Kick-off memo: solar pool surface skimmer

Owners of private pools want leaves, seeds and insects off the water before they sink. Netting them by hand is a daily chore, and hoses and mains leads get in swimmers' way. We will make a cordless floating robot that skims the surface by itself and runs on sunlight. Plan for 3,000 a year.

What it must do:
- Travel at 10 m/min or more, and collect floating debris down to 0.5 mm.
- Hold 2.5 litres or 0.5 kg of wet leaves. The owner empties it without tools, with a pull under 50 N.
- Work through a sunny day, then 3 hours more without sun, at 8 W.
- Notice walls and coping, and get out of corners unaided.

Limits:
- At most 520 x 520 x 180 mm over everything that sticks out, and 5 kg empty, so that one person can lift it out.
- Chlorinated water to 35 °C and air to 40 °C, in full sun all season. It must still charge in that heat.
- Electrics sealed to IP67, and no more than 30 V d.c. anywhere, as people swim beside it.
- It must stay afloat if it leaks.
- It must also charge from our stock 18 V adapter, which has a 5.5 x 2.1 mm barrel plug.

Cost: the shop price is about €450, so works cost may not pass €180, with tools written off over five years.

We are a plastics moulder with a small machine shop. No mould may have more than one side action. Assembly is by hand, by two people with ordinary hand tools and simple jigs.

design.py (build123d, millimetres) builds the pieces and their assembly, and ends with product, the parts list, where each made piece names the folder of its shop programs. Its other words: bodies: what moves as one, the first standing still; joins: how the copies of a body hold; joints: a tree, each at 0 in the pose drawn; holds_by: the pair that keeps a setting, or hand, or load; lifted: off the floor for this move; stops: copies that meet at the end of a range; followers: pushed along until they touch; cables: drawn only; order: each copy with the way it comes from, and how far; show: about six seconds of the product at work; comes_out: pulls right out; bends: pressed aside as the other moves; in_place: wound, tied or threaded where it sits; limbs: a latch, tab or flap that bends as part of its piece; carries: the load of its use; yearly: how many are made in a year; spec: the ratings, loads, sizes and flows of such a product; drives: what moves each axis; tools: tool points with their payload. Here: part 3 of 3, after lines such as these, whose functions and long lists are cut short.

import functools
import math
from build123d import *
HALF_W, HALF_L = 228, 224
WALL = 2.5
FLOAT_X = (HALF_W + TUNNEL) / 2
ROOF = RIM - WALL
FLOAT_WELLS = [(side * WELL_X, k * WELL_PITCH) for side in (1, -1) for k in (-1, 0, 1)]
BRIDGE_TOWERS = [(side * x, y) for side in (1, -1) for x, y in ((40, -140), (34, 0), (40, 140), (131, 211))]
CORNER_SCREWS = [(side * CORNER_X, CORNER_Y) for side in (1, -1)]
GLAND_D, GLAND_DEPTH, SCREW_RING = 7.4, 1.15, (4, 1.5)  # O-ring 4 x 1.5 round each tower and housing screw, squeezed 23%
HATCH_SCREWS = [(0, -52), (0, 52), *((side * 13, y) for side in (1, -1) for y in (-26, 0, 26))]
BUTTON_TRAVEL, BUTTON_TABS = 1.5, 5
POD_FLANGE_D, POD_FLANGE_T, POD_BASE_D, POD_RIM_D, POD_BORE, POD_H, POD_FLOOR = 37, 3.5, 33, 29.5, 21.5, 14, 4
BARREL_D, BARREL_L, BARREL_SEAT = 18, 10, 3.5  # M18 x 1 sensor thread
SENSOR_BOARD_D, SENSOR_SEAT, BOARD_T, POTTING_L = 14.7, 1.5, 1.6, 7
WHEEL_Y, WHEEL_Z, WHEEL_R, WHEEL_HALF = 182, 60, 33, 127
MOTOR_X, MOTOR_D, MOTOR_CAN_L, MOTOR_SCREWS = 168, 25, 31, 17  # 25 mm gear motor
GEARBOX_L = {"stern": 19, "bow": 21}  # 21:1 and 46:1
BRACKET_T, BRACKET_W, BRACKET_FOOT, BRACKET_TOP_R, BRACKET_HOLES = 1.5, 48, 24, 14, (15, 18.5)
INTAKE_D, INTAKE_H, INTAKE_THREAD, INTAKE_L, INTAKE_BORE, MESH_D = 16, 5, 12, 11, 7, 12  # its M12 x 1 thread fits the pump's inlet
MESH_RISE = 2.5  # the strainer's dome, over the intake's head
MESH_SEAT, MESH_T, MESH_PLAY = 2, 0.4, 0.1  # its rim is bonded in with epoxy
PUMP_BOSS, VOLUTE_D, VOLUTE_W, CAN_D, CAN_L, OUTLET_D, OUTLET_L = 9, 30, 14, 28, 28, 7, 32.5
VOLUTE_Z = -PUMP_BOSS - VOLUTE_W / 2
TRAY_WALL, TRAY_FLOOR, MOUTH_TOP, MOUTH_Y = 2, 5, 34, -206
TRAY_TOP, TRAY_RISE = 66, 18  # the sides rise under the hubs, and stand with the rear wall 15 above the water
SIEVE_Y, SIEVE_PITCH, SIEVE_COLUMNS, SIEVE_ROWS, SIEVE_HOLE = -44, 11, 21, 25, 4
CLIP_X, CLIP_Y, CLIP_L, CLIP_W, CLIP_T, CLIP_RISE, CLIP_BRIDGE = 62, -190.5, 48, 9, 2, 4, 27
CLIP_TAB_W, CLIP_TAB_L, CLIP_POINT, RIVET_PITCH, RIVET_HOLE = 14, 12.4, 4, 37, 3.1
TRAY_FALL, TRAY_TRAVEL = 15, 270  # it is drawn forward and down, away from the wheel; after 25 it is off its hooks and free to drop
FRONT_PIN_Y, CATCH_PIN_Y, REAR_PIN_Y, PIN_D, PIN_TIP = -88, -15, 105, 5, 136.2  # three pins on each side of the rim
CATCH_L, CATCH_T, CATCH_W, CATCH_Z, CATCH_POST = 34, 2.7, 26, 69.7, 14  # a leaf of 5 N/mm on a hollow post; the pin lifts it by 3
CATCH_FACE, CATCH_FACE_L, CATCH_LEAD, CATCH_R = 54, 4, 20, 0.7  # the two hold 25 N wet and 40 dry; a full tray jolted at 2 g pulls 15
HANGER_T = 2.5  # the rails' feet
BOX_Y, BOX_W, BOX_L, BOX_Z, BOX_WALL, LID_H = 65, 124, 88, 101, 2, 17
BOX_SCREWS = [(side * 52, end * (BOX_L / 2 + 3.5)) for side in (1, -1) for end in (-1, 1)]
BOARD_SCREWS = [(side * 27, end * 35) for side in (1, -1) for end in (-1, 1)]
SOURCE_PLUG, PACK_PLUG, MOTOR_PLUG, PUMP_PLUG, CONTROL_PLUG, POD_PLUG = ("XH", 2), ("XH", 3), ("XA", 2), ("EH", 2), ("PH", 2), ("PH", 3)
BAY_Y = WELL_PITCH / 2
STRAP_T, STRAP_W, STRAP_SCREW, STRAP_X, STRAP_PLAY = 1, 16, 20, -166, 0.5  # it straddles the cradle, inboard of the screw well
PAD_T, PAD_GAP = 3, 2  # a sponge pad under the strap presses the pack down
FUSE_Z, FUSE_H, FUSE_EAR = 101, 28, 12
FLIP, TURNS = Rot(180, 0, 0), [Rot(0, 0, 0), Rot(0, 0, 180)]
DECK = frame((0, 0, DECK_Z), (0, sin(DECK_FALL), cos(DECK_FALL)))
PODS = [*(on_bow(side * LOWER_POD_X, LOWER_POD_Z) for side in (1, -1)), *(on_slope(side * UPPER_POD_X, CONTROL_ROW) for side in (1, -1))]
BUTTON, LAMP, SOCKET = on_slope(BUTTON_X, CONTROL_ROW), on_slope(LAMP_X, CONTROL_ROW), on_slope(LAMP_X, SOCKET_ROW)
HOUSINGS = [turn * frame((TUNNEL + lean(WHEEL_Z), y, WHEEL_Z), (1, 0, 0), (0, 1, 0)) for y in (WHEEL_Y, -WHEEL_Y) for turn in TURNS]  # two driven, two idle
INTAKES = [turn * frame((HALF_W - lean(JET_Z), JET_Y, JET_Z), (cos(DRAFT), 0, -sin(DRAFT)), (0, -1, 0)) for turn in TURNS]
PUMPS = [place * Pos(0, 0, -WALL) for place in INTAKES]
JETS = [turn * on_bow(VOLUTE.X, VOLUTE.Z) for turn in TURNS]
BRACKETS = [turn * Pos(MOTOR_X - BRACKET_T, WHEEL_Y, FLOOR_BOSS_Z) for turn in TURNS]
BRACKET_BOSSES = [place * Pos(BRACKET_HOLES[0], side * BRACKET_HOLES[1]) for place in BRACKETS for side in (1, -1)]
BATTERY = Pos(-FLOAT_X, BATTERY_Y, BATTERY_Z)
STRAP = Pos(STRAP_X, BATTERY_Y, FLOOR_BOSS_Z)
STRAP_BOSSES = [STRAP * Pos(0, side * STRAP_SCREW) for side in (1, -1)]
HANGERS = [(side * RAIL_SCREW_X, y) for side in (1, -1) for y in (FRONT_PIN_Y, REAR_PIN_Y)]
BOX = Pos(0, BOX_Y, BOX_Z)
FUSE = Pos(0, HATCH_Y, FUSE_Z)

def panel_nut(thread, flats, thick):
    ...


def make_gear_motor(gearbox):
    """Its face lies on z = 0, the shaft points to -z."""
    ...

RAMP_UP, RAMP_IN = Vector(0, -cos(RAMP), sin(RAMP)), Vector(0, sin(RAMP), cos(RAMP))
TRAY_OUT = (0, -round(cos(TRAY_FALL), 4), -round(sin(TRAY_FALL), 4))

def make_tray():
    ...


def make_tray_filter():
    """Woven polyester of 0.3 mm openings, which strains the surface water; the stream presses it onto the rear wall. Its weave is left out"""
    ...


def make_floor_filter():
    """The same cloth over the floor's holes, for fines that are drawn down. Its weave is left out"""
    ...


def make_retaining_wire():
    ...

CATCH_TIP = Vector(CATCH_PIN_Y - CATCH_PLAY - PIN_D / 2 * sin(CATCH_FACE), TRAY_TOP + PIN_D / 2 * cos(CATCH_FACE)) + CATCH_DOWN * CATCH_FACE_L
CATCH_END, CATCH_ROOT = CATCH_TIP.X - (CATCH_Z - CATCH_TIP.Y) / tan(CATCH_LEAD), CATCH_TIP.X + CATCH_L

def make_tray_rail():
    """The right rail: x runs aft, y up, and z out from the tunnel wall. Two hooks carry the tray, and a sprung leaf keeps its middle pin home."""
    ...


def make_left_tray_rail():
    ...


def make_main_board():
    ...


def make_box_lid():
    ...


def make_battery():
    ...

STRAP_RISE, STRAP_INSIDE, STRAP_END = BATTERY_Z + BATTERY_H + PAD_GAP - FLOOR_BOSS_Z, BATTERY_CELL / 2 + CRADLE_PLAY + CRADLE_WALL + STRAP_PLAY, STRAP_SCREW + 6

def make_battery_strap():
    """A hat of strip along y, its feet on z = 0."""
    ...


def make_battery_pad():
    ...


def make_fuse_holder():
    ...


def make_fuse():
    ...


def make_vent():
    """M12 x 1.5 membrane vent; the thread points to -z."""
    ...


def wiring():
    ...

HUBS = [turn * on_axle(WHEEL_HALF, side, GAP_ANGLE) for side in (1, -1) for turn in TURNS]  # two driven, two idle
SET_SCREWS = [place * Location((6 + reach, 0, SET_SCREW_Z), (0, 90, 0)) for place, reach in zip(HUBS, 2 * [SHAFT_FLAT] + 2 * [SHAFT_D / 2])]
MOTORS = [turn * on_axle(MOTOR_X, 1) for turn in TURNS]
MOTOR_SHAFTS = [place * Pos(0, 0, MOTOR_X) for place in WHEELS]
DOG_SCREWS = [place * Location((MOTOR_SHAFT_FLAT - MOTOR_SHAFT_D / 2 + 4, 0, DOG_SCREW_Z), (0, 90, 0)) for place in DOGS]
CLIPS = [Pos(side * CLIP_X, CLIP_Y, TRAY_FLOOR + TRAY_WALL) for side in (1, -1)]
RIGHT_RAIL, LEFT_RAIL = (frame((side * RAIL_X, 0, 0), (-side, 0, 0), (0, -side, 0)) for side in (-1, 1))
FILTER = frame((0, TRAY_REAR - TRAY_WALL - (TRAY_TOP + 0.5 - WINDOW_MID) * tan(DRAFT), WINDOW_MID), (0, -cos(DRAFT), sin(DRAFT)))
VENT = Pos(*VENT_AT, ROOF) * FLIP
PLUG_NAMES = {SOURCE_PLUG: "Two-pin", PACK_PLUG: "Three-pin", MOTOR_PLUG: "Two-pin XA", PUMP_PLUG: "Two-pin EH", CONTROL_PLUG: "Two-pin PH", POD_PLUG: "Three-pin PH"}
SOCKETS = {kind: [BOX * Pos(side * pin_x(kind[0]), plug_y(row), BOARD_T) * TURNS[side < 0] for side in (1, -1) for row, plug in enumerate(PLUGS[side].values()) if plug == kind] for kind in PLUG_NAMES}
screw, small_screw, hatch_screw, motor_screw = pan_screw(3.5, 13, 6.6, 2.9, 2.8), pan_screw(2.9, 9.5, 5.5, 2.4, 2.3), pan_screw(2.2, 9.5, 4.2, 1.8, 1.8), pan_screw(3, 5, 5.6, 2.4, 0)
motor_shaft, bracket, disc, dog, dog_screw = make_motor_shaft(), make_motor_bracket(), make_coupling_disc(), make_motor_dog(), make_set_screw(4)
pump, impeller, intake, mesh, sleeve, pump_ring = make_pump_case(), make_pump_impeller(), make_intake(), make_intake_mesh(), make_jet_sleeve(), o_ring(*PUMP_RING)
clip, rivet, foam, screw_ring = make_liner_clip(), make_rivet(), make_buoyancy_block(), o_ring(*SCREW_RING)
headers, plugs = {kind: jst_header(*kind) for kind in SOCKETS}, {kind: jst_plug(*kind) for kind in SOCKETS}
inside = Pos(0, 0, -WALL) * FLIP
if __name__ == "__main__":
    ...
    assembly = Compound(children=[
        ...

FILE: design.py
        MOTORS[0] * make_gear_motor(GEARBOX_L["stern"]),  # Stern motor-1
        MOTOR_SHAFTS[0] * motor_shaft,  # Stern motor shaft-1
        MOTORS[1] * make_gear_motor(GEARBOX_L["bow"]),  # Bow motor-1
        MOTOR_SHAFTS[1] * motor_shaft,  # Bow motor shaft-1
        *[place * bracket for place in BRACKETS],  # Motor bracket
        *[place * Pos(side * MOTOR_SCREWS / 2, 0, -BRACKET_T) * FLIP * motor_screw for place in MOTORS for side in (1, -1)],  # Motor screw
        *[place * Pos(0, 0, BRACKET_T) * screw for place in BRACKET_BOSSES],  # Bracket screw
        *[place * pump for place in PUMPS],  # Jet pump
        *[place * impeller for place in PUMPS],  # Pump impeller
        *[place * Pos(0, 0, -GLAND_DEPTH / 2) * pump_ring for place in PUMPS],  # Pump O-ring
        *[place * intake for place in INTAKES],  # Intake
        *[place * Pos(0, 0, MESH_SEAT) * mesh for place in INTAKES],  # Intake mesh
        *[place * sleeve for place in JETS],  # Jet sleeve
        Location() * make_tray(),  # Tray-1
        FILTER * make_tray_filter(),  # Tray filter-1
        Pos(0, SIEVE_Y, TRAY_FLOOR + TRAY_WALL) * make_floor_filter(),  # Floor filter-1
        *[place * clip for place in CLIPS],  # Liner clip
        *[place * Pos(side * RIVET_PITCH / 2, 0, CLIP_T) * rivet for place in CLIPS for side in (1, -1)],  # Clip rivet
        Location() * make_retaining_wire(),  # Retaining wire-1
        RIGHT_RAIL * make_tray_rail(),  # Tray rail-1
        LEFT_RAIL * make_left_tray_rail(),  # Left tray rail-1
        *[Pos(x, y, ROOF - HANGER_T) * FLIP * screw for x, y in HANGERS],  # Hanger screw
        BOX * make_main_board(),  # Main board-1
        *[BOX * Pos(x, y, BOARD_T) * small_screw for x, y in BOARD_SCREWS],  # Board screw
        *[place * headers[SOURCE_PLUG] for place in SOCKETS[SOURCE_PLUG]],  # Two-pin header
        *[place * headers[PACK_PLUG] for place in SOCKETS[PACK_PLUG]],  # Three-pin header
        *[place * headers[MOTOR_PLUG] for place in SOCKETS[MOTOR_PLUG]],  # Two-pin XA header
        *[place * headers[PUMP_PLUG] for place in SOCKETS[PUMP_PLUG]],  # Two-pin EH header
        *[place * headers[CONTROL_PLUG] for place in SOCKETS[CONTROL_PLUG]],  # Two-pin PH header
        *[place * headers[POD_PLUG] for place in SOCKETS[POD_PLUG]],  # Three-pin PH header
        *[place * plugs[SOURCE_PLUG] for place in SOCKETS[SOURCE_PLUG]],  # Two-pin plug
        *[place * plugs[PACK_PLUG] for place in SOCKETS[PACK_PLUG]],  # Three-pin plug
        *[place * plugs[MOTOR_PLUG] for place in SOCKETS[MOTOR_PLUG]],  # Two-pin XA plug
        *[place * plugs[PUMP_PLUG] for place in SOCKETS[PUMP_PLUG]],  # Two-pin EH plug
        *[place * plugs[CONTROL_PLUG] for place in SOCKETS[CONTROL_PLUG]],  # Two-pin PH plug
        *[place * plugs[POD_PLUG] for place in SOCKETS[POD_PLUG]],  # Three-pin PH plug
        BOX * make_box_lid(),  # Box lid-1
        *[BOX * Pos(x, y, BOX_WALL) * small_screw for x, y in BOX_SCREWS],  # Lid screw
        BATTERY * make_battery(),  # Battery pack-1
        STRAP * make_battery_strap(),  # Battery strap-1
        STRAP * Pos(0, 0, STRAP_RISE - PAD_T) * make_battery_pad(),  # Battery pad-1
        *[place * Pos(0, 0, STRAP_T) * screw for place in STRAP_BOSSES],  # Strap screw
        FUSE * make_fuse_holder(),  # Fuse holder-1
        FUSE * Pos(0, 0, FUSE_H) * make_fuse(),  # Fuse-1
        *[FUSE * Pos(side * FUSE_EAR, 0, 2) * small_screw for side in (1, -1)],  # Holder screw
        *[Pos(side * FLOAT_X, end * BAY_Y, WALL) * foam for side in (1, -1) for end in (-1, 1)],  # Buoyancy block
        VENT * make_vent(),  # Membrane vent-1
        VENT * inside * panel_nut(12, 15, 2.8),  # Vent nut-1
    ])


def copies(name, *numbers):
    return [f"{name}-{n}" for n in numbers]


def every(name, count):
    return copies(name, *range(1, count + 1))


def way(place, sign=1):
    return [round(sign * v, 4) for v in place.z_axis.direction]


def point(place):
    return [round(v, 3) for v in place.position]


def put(names, direction, travel):
    return {"put": [names] if isinstance(names, str) else names, "from": list(direction), "travel": travel}


def group(name, *steps):
    return {"group": name, "steps": [step if isinstance(step, dict) else {"put": step} for step in steps]}


def thread(male, d, pitch, start, end, x=0):
    return {"male": male, "d": d, "pitch": pitch, "from": [x, 0, start], "to": [x, 0, end]}


ABOVE, BELOW = (0, 0, 1), (0, 0, -1)

def pod_steps(n):
    place = PODS[n - 1]
    return [group(f"pod {n}", [f"Sensor barrel-{n}"], put(f"Sensor window-{n}", way(place), 8), put(f"Sensor board-{n}", way(place, -1), 15),
                  {"put": [f"Pod potting-{n}"], "in_place": "poured"}, put(f"Pod bumper-{n}", way(place, -1), 28)),
            put(f"@pod {n}", way(place), 15), put(f"Pod nut-{n}", way(place, -1), 9)]


def housing_steps(n):
    place, rings = HOUSINGS[n - 1], [f"Housing O-ring-{n}", *copies("Ear O-ring", 2 * n - 1, 2 * n)]
    seal = [put(f"Shaft seal-{n}", way(place), 10)] if n < 3 else []
    return [group(f"housing {n}", [f"Bearing housing-{n}"], put(rings, way(place, -1), 6), put(f"Flanged bush-{n}", way(place, -1), 8), *seal),
            put(f"@housing {n}", way(place), 8), put(copies("Housing screw", 2 * n - 1, 2 * n), way(place, -1), 15)]


def wheel_steps(n, name):
    driven, idle, gap = way(HUBS[n - 1]), way(HUBS[n + 1]), way(SET_SCREWS[n - 1])
    slot = Vector(gap).cross(Vector(driven))
    slot *= math.copysign(MOTOR_D / 2, slot.Z)
    return [group(f"{name} wheel", [f"Paddle wheel-{n}"], put(f"Wheel hub-{n}", driven, 28), put(f"Wheel hub-{n + 2}", idle, 28)), put(f"@{name} wheel", BELOW, 100),
            put(f"Drive shaft-{n}", driven, 38), put(f"Idler pin-{n}", idle, 38), put(f"End cover-{3 - n}", idle, 8), put(copies("Set screw", n, n + 2), gap, 35),
            group(f"{name} drive", [f"{name.title()} motor-1", f"{name.title()} motor shaft-1"], put(f"Motor bracket-{n}", way(MOTORS[n - 1], -1), 40),
                  put(copies("Motor screw", 2 * n - 1, 2 * n), way(MOTORS[n - 1], -1), 8), put(f"Motor dog-{n}", way(MOTORS[n - 1], -1), 10),
                  put(f"Dog screw-{n}", way(DOG_SCREWS[n - 1]), 6), put(f"Coupling disc-{n}", way(MOTORS[n - 1], -1), 6)),
            {"put": [f"@{name} drive"], "path": [[round(v, 3) for v in slot], [0, 0, 90]]}, put(copies("Bracket screw", 2 * n - 1, 2 * n), ABOVE, 15)]


def jet_steps(n):
    back = [round(-7 * v, 3) for v in PUMPS[n - 1].x_axis.direction]
    return [put(f"Jet sleeve-{n}", way(JETS[n - 1], -1), 8), group(f"pump {n}", [f"Jet pump-{n}", f"Pump impeller-{n}"], put(f"Pump O-ring-{n}", way(PUMPS[n - 1]), 4)),
            {"put": [f"@pump {n}"], "path": [back, [0, 0, 90]]}, put(f"Intake-{n}", way(INTAKES[n - 1]), 14), put(f"Intake mesh-{n}", way(INTAKES[n - 1]), 4)]


def catch(name, rail, place, aft):
    """A rail's leaf; aft is the way that the stern lies along the rail's x."""
    tip, root = aft * (CATCH_END - 1), aft * (CATCH_ROOT - CATCH_R - 0.1)
    return {"name": name, "of": rail, "box": [[min(tip, root), CATCH_TIP.Y - 1, -0.1], [max(tip, root), CATCH_Z + CATCH_T + 0.1, CATCH_W + 0.1]],
            "at": point(place * Pos(root, CATCH_Z + CATCH_T / 2, CATCH_W / 2)), "axis": way(place, -aft), "range": [0, 6]}


def made(name, material, finish, **more):
    return {name: {"folder": name.lower().replace(" ", "_"), "material": material, "finish": finish, **more}}


def bought(names, what, **more):
    return {name: {"bought": what, **more} for name in names.split(", ")}


def gear_motor(name, ratio, rpm):
    what = f"spur gear motor 25 mm, 12 V, {ratio}:1, {rpm} rpm unloaded, 0.3 A rated, 1.3 A stalled"
    return {**bought(name, what, material="steel", finish="zinc steel", grams=92, threads=[thread(False, 3, 0.5, 0, 5, side * MOTOR_SCREWS / 2) for side in (1, -1)]),
            **bought(f"{name} shaft", what, material="steel", finish="steel", grams=1.6)}


GREY, STAINLESS = "#c9ccce plastic", "stainless steel 316"
PANEL, PUMP, SWITCH = "solar panel laminate 18 V 9 W, 36 cells", "centrifugal pump with wet-rotor brushless motor, 12 V 4 W, 240 l/h", "panel push button 12 mm, latching, flush, 2 A"
CONNECTORS = [(f"{word} header-{k + 1}", f"{word} plug-{k + 1}", place) for kind, word in PLUG_NAMES.items() for k, place in enumerate(SOCKETS[kind])]
CATCHES = [("right catch", "Tray rail-1", RIGHT_RAIL, 1), ("left catch", "Left tray rail-1", LEFT_RAIL, -1)]
TOWER_COUNT = len(FLOAT_WELLS + BRIDGE_TOWERS)

product = {
    "name": "Solar pool skimmer",
    "yearly": 3000,
    "pieces": {
        **made("Hull", "ASA", GREY),
        **made("Deck shell", "ASA", GREY),
        **made("Hatch", "ASA", GREY),
        **made("Hatch gasket", "foam", "#a9acae rubber"),  # gasket and pad are soft closed-cell EPDM sponge, 35 kPa
        **made("Panel tape", "foam", "#8d9092 rubber"),  # closed-cell acrylic foam, adhesive on both sides
        **made("Pod bumper", "rubber EPDM", "#26272a rubber"),
        **made("Sensor barrel", "ASA", "black plastic", threads=[thread(True, BARREL_D, 1, -BARREL_L, -1.5)]),
        **made("Sensor window", "PC", "#6e2a45 plastic"),
        **made("Sensor board", "FR4", "black"),
        **made("Button boot", "silicone", "#f3f1ea plastic"),
        **made("Lamp label", "PC", "#85878f plastic"),
        **made("Socket cap", "rubber EPDM", "black rubber"),
        **made("Paddle wheel", "ASA", "#5a55c8 plastic"),
        **made("Wheel hub", STAINLESS, "stainless steel"),
        **made("Drive shaft", STAINLESS, "stainless steel"),
        **made("Bearing housing", "PP-GF30", "black plastic"),
        **made("Coupling disc", "acetal (POM)", "white plastic"),
        **made("Motor dog", "stainless steel 303", "stainless steel"),
        **made("Motor bracket", STAINLESS, "stainless steel"),
        **made("Intake", "PBT-GF30", "black plastic", threads=[thread(True, INTAKE_THREAD, 1, -INTAKE_L, -2)]),
        **made("Jet sleeve", "rubber EPDM", "black rubber"),
        **made("Tray", "ASA", GREY),
        **made("Liner clip", "ASA", "#f2552c plastic"),
        **made("Retaining wire", STAINLESS, "stainless steel", flexible=True),
        **made("Tray rail", "ASA", GREY),
        **made("Left tray rail", "ASA", GREY),
        **made("Tray filter", "fabric", "#e9e9e4 plastic"),
        **made("Floor filter", "fabric", "#e9e9e4 plastic"),
        **made("Main board", "FR4", "green"),
        **made("Box lid", "ASA", GREY),
        **made("Battery strap", STAINLESS, "stainless steel"),
        **made("Battery pad", "foam", "#a9acae rubber"),
        **made("Buoyancy block", "foam", "#f2f2ee plastic"),  # polystyrene foam of 30 g a litre: the four weigh 50 g
        **bought("Tower screw, Corner screw, Housing screw, Bracket screw, Hanger screw, Strap screw", "TAPPING 3.5x13", material=STAINLESS, finish="stainless steel"),
        **bought("Board screw, Lid screw, Holder screw", "TAPPING 2.9x9.5", material=STAINLESS, finish="stainless steel"),
        **bought("Hatch screw", "TAPPING 2.2x9.5", material=STAINLESS, finish="stainless steel"),
        # The three kinds of M3 screw come with a thread-locking patch
        **bought("Motor screw", "ISO7045 M3x5", material=STAINLESS, finish="stainless steel"),
        **bought("Set screw", "ISO4026 M3x6", material=STAINLESS, finish="stainless steel"),
        **bought("Dog screw", "ISO4026 M3x4", material=STAINLESS, finish="stainless steel"),
        **bought("Clip rivet", "semi-tubular rivet 3 x 6, oval head, stainless, grips 4.2", material=STAINLESS, finish="stainless steel", grams=0.4, set=True),
        **bought("Idler pin", "ISO2338 6x30", material=STAINLESS, finish="stainless steel"),
        **bought("Screw O-ring, Ear O-ring", "ORING 4x1.5", material="rubber EPDM"),
        **bought("Housing O-ring", "ORING 12x1.5", material="rubber EPDM"),
        **bought("Drain O-ring", "ORING 14x2", material="rubber EPDM"),
        **bought("Pump O-ring", "ORING 14x1.5", material="rubber EPDM"),
        **bought("Hull gasket", "closed-cell EPDM sponge strip 2 x 6, soft, 35 kPa, cut to length, its ends bonded", material="foam", finish="#a9acae rubber", grams=4),
        **bought("Battery lamp", "LED 3", finish="white plastic"),
        **bought("Panel laminate", PANEL, material="glass-fibre laminate", finish="#101116 plastic", grams=220),
        **bought("Panel cells", PANEL, material="silicon", finish="#24244a plastic", grams=25),
        **bought("Panel ribbons", PANEL, material="copper", finish="tin", grams=3),
        **bought("Panel sealant", "low-modulus polyurethane sealant, class 25 LM, white", material="polyurethane rubber", finish="#f4f1e6 plastic", grams=10),
        **bought("Pod potting", "polyurethane potting compound, black", material="polyurethane rubber", finish="black plastic", grams=1.5),
        **bought("Pod nut", "thin panel nut M18x1, hexagon 24, 4 thick, brass", material="brass", finish="nickel", grams=8.7, threads=[thread(False, BARREL_D, 1, 0, 4)]),
        **bought("Switch body", SWITCH, material="stainless steel 304", finish="stainless steel", grams=5, threads=[thread(True, 12, 0.75, -12, 0)]),
        **bought("Switch plunger", SWITCH, material="stainless steel 304", finish="stainless steel", grams=0.8),
        **bought("Switch nut", "nut of the push button, M12x0.75, hexagon 14, 3 thick", material="brass", finish="nickel", grams=1.1, threads=[thread(False, 12, 0.75, 0, 3)]),
        **bought("Charging socket", "DC panel socket 5.5 x 2.1, M8 bush, 24 V 3 A", material="brass", finish="nickel", grams=3.5, threads=[thread(True, 8, 0.75, -9, 0)]),
        **bought("Socket nut", "thin panel nut M8x0.75, hexagon 10, 2 thick, brass", material="brass", finish="nickel", grams=0.6, threads=[thread(False, 8, 0.75, 0, 2)]),
        **bought("Flanged bush", "flanged plain bush 6 x 8 x 6, flange 12, plastic", material="PPS with solid lubricant", finish="dark grey plastic", grams=0.3),
        **bought("Shaft seal", "rotary shaft seal 6 x 16 x 5, type AS, fkm, stainless spring, greased between its lips", material="rubber FKM", finish="black rubber", grams=2),
        **bought("End cover", "sealing end cap 16 x 4, fkm", material="rubber FKM", finish="black rubber", grams=1.2),
        **gear_motor("Stern motor", 21, 280),
        **gear_motor("Bow motor", 46, 130),
        **bought("Jet pump", PUMP, material="PPS-GF40", finish="black plastic", grams=62, threads=[thread(False, INTAKE_THREAD, 1, -PUMP_BOSS, 0)]),
        **bought("Pump impeller", PUMP, material="PPS-GF40", finish="black plastic", grams=8),
        **bought("Intake mesh", "domed wire-mesh strainer 12 mm, rimmed, stainless", material=STAINLESS, finish="stainless steel", grams=0.4),
        **bought("Two-pin header", "JST XH header S2B-XH-A, side entry, 3 A", material="PA6", finish="white plastic", grams=0.3),
        **bought("Three-pin header", "JST XH header S3B-XH-A, side entry, 3 A", material="PA6", finish="white plastic", grams=0.4),
        **bought("Two-pin XA header", "JST XA header S02B-XASK-1N-BN, side entry, 3 A", material="PA6", finish="white plastic", grams=0.4),
        **bought("Two-pin EH header", "JST EH header S2B-EH, side entry, 3 A", material="PA6", finish="white plastic", grams=0.2),
        **bought("Two-pin PH header", "JST PH header S2B-PH-K-S, side entry, 2 A", material="PA6", finish="white plastic", grams=0.15),
        **bought("Three-pin PH header", "JST PH header S3B-PH-K-S, side entry, 2 A", material="PA6", finish="white plastic", grams=0.2),
        **bought("Two-pin plug", "JST XH plug XHP-2 with crimp contacts, 3 A", material="PA6", finish="white plastic", grams=0.2),
        **bought("Three-pin plug", "JST XH plug XHP-3 with crimp contacts, 3 A", material="PA6", finish="white plastic", grams=0.3),
        **bought("Two-pin XA plug", "JST XA plug XAP-02V-1 with crimp contacts, 3 A", material="PA6", finish="white plastic", grams=0.3),
        **bought("Two-pin EH plug", "JST EH plug EHR-2 with crimp contacts, 3 A", material="PA6", finish="white plastic", grams=0.15),
        **bought("Two-pin PH plug", "JST PH plug PHR-2 with crimp contacts, 2 A", material="PA6", finish="white plastic", grams=0.1),
        **bought("Three-pin PH plug", "JST PH plug PHR-3 with crimp contacts, 2 A", material="PA6", finish="white plastic", grams=0.15),
        **bought("Battery pack", "lithium-ion pack 3 x 18650, 11.1 V 2.6 Ah, with protection board that stops charging under 0 and over 45 deg, and thermistor 10 k B3950", material="PVC", finish="blue plastic", grams=155),
        **bought("Fuse holder", "chassis holder for a mini blade fuse, 32 V 20 A", material="PA6", finish="black plastic", grams=9),
        **bought("Fuse", "mini blade fuse 3 A 32 V", material="PA6", finish="violet plastic", grams=0.6),
        **bought("Membrane vent", "screw-in membrane vent M12x1.5 with sealing ring, IP68", material="PA6", finish="black plastic", grams=2, threads=[thread(True, 12, 1.5, -9, 0)]),
        **bought("Vent nut", "lock nut M12x1.5, hexagon 15, 2.8 thick, brass", material="brass", finish="nickel", grams=2, threads=[thread(False, 12, 1.5, 0, 2.8)]),
    },
    "bodies": {
        "hull": ["Hull-1"],
        **{f"{name} wheel": [f"Paddle wheel-{n}", *copies("Wheel hub", n, n + 2), *copies("Set screw", n, n + 2), f"Drive shaft-{n}", f"Idler pin-{n}",
                             f"Coupling disc-{n}", f"Motor dog-{n}", f"Dog screw-{n}", f"{name.title()} motor shaft-1"]
           for n, name in ((1, "stern"), (2, "bow"))},
        "bow impeller": ["Pump impeller-1"],
        "stern impeller": ["Pump impeller-2"],
        "tray": ["Tray-1", "Tray filter-1", "Floor filter-1", *every("Liner clip", 2), *every("Clip rivet", 4), "Retaining wire-1"],
        "plunger": ["Switch plunger-1"],
    },
    "joins": [
        *([f"Wheel hub-{n}", f"Paddle wheel-{2 - n % 2}", "press"] for n in range(1, 5)),
        *([f"Flanged bush-{n}", f"Bearing housing-{n}", "press"] for n in range(1, 5)),
        *([f"Shaft seal-{n}", f"Bearing housing-{n}", "press"] for n in (1, 2)),
        *([f"End cover-{n}", f"Bearing housing-{n + 2}", "press"] for n in (1, 2)),
        *([f"Intake mesh-{n}", f"Intake-{n}", "glue"] for n in (1, 2)),
        *([f"{piece}-{n}", f"Sensor barrel-{n}", "glue"] for piece in ("Sensor window", "Sensor board", "Pod potting") for n in range(1, 5)),
        *([f"Panel {bond}-{n}", other, "glue"] for n in (1, 2) for bond in ("tape", "sealant") for other in (f"Panel laminate-{n}", "Deck shell-1")),
        *([f"Panel {upper}-{n}", f"Panel {lower}-{n}", "glue"] for n in (1, 2) for upper, lower in (("cells", "laminate"), ("ribbons", "cells"))),  # laminated by the panel's maker
        ["Tray filter-1", "Tray-1", "glue"],
        ["Floor filter-1", "Tray-1", "glue"],
        ["Hatch gasket-1", "Hatch-1", "glue"],
        ["Battery pad-1", "Battery strap-1", "glue"],
        *([rivet, "Tray-1", "stake"] for rivet in every("Clip rivet", 4)),
        ["Battery lamp-1", "Deck shell-1", "glue"],
        ["Lamp label-1", "Deck shell-1", "glue"],
        *([block, "Hull-1", "glue"] for block in every("Buoyancy block", 4)),
        *([header, "Main board-1", "solder"] for header, _, _ in CONNECTORS),
        # Plugs and fuse are held by sprung contacts, the plugs also by a locking ramp
        *([plug, header, "press"] for header, plug, _ in CONNECTORS),
        ["Fuse-1", "Fuse holder-1", "press"],
        ["Retaining wire-1", "Tray-1", "clamp"],
    ],
    "joints": [
        {"name": "collecting wheel", "type": "hinge", "on": "hull", "moves": "bow wheel", "at": [0, -WHEEL_Y, WHEEL_Z], "axis": [1, 0, 0]},
        {"name": "stern wheel", "type": "hinge", "on": "hull", "moves": "stern wheel", "at": [0, WHEEL_Y, WHEEL_Z], "axis": [1, 0, 0]},
        *({"name": f"{name} jet", "type": "hinge", "on": "hull", "moves": f"{name} impeller", "at": point(place * Pos(0, 0, VOLUTE_Z)), "axis": way(place)} for name, place in zip(("bow", "stern"), PUMPS)),
        {"name": "tray", "type": "slide", "on": "hull", "moves": "tray", "at": [0, CATCH_PIN_Y, TRAY_TOP], "axis": TRAY_OUT, "range": [0, TRAY_TRAVEL], "comes_out": True, "lifted": True,
         "holds_by": ["Tray-1", "Tray rail-1"]},
        {"name": "button", "type": "slide", "on": "hull", "moves": "plunger", "at": point(BUTTON), "axis": way(BUTTON, -1), "range": [0, BUTTON_TRAVEL], "holds_by": ["Switch plunger-1", "Switch body-1"]},
    ],
    "stops": [{"joint": "tray", "at": 0, "between": ["Tray-1", "Tray rail-1"]}],
    "limbs": [catch(name, rail, place, aft) for name, rail, place, aft in CATCHES],
    "followers": [{"joint": name, "between": [rail, "Tray-1"], "toward": -1} for name, rail, _, _ in CATCHES],
    "bends": [["Retaining wire-1", "Deck shell-1"]],
    "carries": [{"on": ["Tray-1"], "newtons": 5}],
    # Rated and peak at 11.1 V, with the bridges' limit of 0.6 A. The stern wheel drives the hull at 12 to 14 m/min. The collecting wheel's blades
    # take the surface water under and aft: 1.2 l/s, where the lip lets in 0.9 to 1.1.
    "drives": [
        {"joint": "collecting wheel", "by": ["Bow motor-1", "Bow motor shaft-1"], "rated": 0.1, "peak": 0.32, "speed": 540},
        {"joint": "stern wheel", "by": ["Stern motor-1", "Stern motor shaft-1"], "rated": 0.05, "peak": 0.15, "speed": 1200},
        *({"joint": f"{name} jet", "by": [f"Jet pump-{n}", f"Pump impeller-{n}"], "rated": 0.004, "peak": 0.008, "speed": 30000} for n, name in ((1, "bow"), (2, "stern"))),
    ],
    "tools": [{"on": "Tray-1", "at": [0, SIEVE_Y, TRAY_FLOOR + TRAY_WALL], "payload_kg": 0.5}],
    # Rails: PV, 18 V 1 A from the two panels or an 18 V adapter on the socket, through blocking diodes to the charger (12.4 V, 1 A).
    #   PACK, 11.1 V 3 A from the battery through the blade fuse. VM, 11.1 V 3 A, is PACK behind a MOSFET that the button holds on:
    #   the button cuts all drives, and the controller keeps them off while the adapter is in. +5V, 0.1 A, from VM by a step-down
    #   converter. PODS, 5 V 0.08 A, is +5V behind a MOSFET: below 10.2 V the controller stops the drives, cuts the pods and sleeps on 0.2 mA until 11.4 V.
    # Bow and stern motor (1.3 A stalled, limited to 0.6): a DRV8870 bridge each, on a red and a black wire. Bow and stern pump (0.35 A): a low-side
    #   MOSFET each, on a sheathed pair. Four pods: PODS, ground and the receiver's output to a digital input, on a sheathed three-core lead each.
    #   Lamp: the charger's status output. The pack's thermistor: the charger's NTC input, on the yellow wire. No brakes, encoders or fans.
    # Jam: the controller reads each bridge's sense resistor. After 0.3 s at the limit it stops the other drives, turns that wheel back for 0.5 s,
    #   and keeps all drives off until the button has cut VM, and with it the controller's own supply.
    # Plugs: XH for the panels, the socket and the pack, XA for the motors, EH for the pumps, PH for the pods, the lamp and the button.
    # Wires are soldered to tags under heat-shrink sleeves
    "cables": wiring(),
    "order": [
        {"put": ["Hull-1"]},
        *(step for n in range(1, 5) for step in housing_steps(n)),
        *wheel_steps(1, "stern"),
        *wheel_steps(2, "bow"),
        *jet_steps(1),
        *jet_steps(2),
        *pod_steps(1),
        *pod_steps(2),
        put("Membrane vent-1", BELOW, 12),
        put("Vent nut-1", ABOVE, 10),
        put(every("Buoyancy block", 4), ABOVE, 95),
        put("Battery pack-1", ABOVE, 95),
        group("strap", ["Battery strap-1"], put("Battery pad-1", BELOW, 50)),
        put("@strap", ABOVE, 85),
        put(every("Strap screw", 2), ABOVE, 15),
        put("Fuse holder-1", ABOVE, 10),
        put(every("Holder screw", 2), ABOVE, 30),
        group("controller", ["Main board-1"], put([header for header, _, _ in CONNECTORS], ABOVE, 5)),
        put("@controller", ABOVE, 10),
        put(every("Board screw", 4), ABOVE, 12),
        group("deck", ["Deck shell-1"], *pod_steps(3), *pod_steps(4),
              group("button", ["Switch body-1", "Switch plunger-1"], put("Button boot-1", way(BUTTON), 6)), put("@button", way(BUTTON), 28), put("Switch nut-1", way(BUTTON, -1), 22),
              put("Battery lamp-1", way(LAMP, -1), 8), put("Lamp label-1", way(LAMP), 5),
              group("socket", ["Charging socket-1"], put("Socket cap-1", way(SOCKET), 6)), put("@socket", way(SOCKET), 20), put("Socket nut-1", way(SOCKET, -1), 16),
              put(every("Panel tape", 2), way(DECK), 8), *(put([f"Panel {part}-{n}" for part in ("laminate", "cells", "ribbons")], way(DECK), 15) for n in (1, 2)),
              {"put": every("Panel sealant", 2), "in_place": "poured"}, put("Hull gasket-1", BELOW, 10), put("Drain O-ring-1", BELOW, 8)),
        put(every("Screw O-ring", TOWER_COUNT), ABOVE, 8),
        *(put([plug for _, plug, place in CONNECTORS if place.position.X * side > 0], (side, 0, 0), 8) for side in (1, -1)),
        put("Box lid-1", ABOVE, 20),
        put(every("Lid screw", 4), ABOVE, 20),
        put("@deck", ABOVE, 60),
        put(every("Tower screw", TOWER_COUNT), BELOW, 150),
        put(every("Corner screw", len(CORNER_SCREWS)), BELOW, 15),
        put("Fuse-1", ABOVE, 25),
        group("hatch", ["Hatch-1"], put("Hatch gasket-1", way(DECK, -1), 5)),
        put("@hatch", way(DECK), 5),
        put(every("Hatch screw", len(HATCH_SCREWS)), way(DECK), 10),
        put(["Tray rail-1", "Left tray rail-1"], BELOW, 95),
        put(every("Hanger screw", len(HANGERS)), BELOW, 15),
        group("tray", ["Tray-1"], put("Floor filter-1", ABOVE, 65), put("Tray filter-1", way(FILTER), 10), put(every("Liner clip", 2), ABOVE, 35), put(every("Clip rivet", 4), ABOVE, 10)),
        put("@tray", TRAY_OUT, TRAY_TRAVEL),
        put("Retaining wire-1", [round(v, 3) for v in RAMP_UP], 15),
    ],
    "show": [
        {"move": {"button": BUTTON_TRAVEL}, "seconds": 0.4},
        {"move": {"collecting wheel": 1080, "stern wheel": 2400}, "seconds": 2, "steady": True},
        {"move": {"collecting wheel": 1620, "bow jet": 3600, "stern jet": 3600}, "seconds": 1, "steady": True},
        {"move": {"collecting wheel": 2160, "stern wheel": 3600}, "seconds": 1, "steady": True},
        {"move": {"button": 0}, "seconds": 0.3},
        {"move": {"tray": 220}, "seconds": 1},
        {"move": {"tray": 0}, "seconds": 0.8},
    ],
    "spec": {
        "size": [2 * (HALF_W + INTAKE_H + MESH_RISE), 2 * HALF_L + POD_H, 158],
        "grams": 4500,
        "volts": 11.1, "watts": 8, "ip": 67, "run_hours": 3,
        "loads": [{"joint": "collecting wheel", "newton_metres": 0.32}, {"joint": "stern wheel", "newton_metres": 0.15}],
        "flows": [{"of": "water", "bar": 0.3, "in": point(intake * Pos(0, 0, 1)), "out": point(jet * Pos(0, 0, -1)), "bore": 4} for intake, jet in zip(INTAKES, JETS)],
    },
}
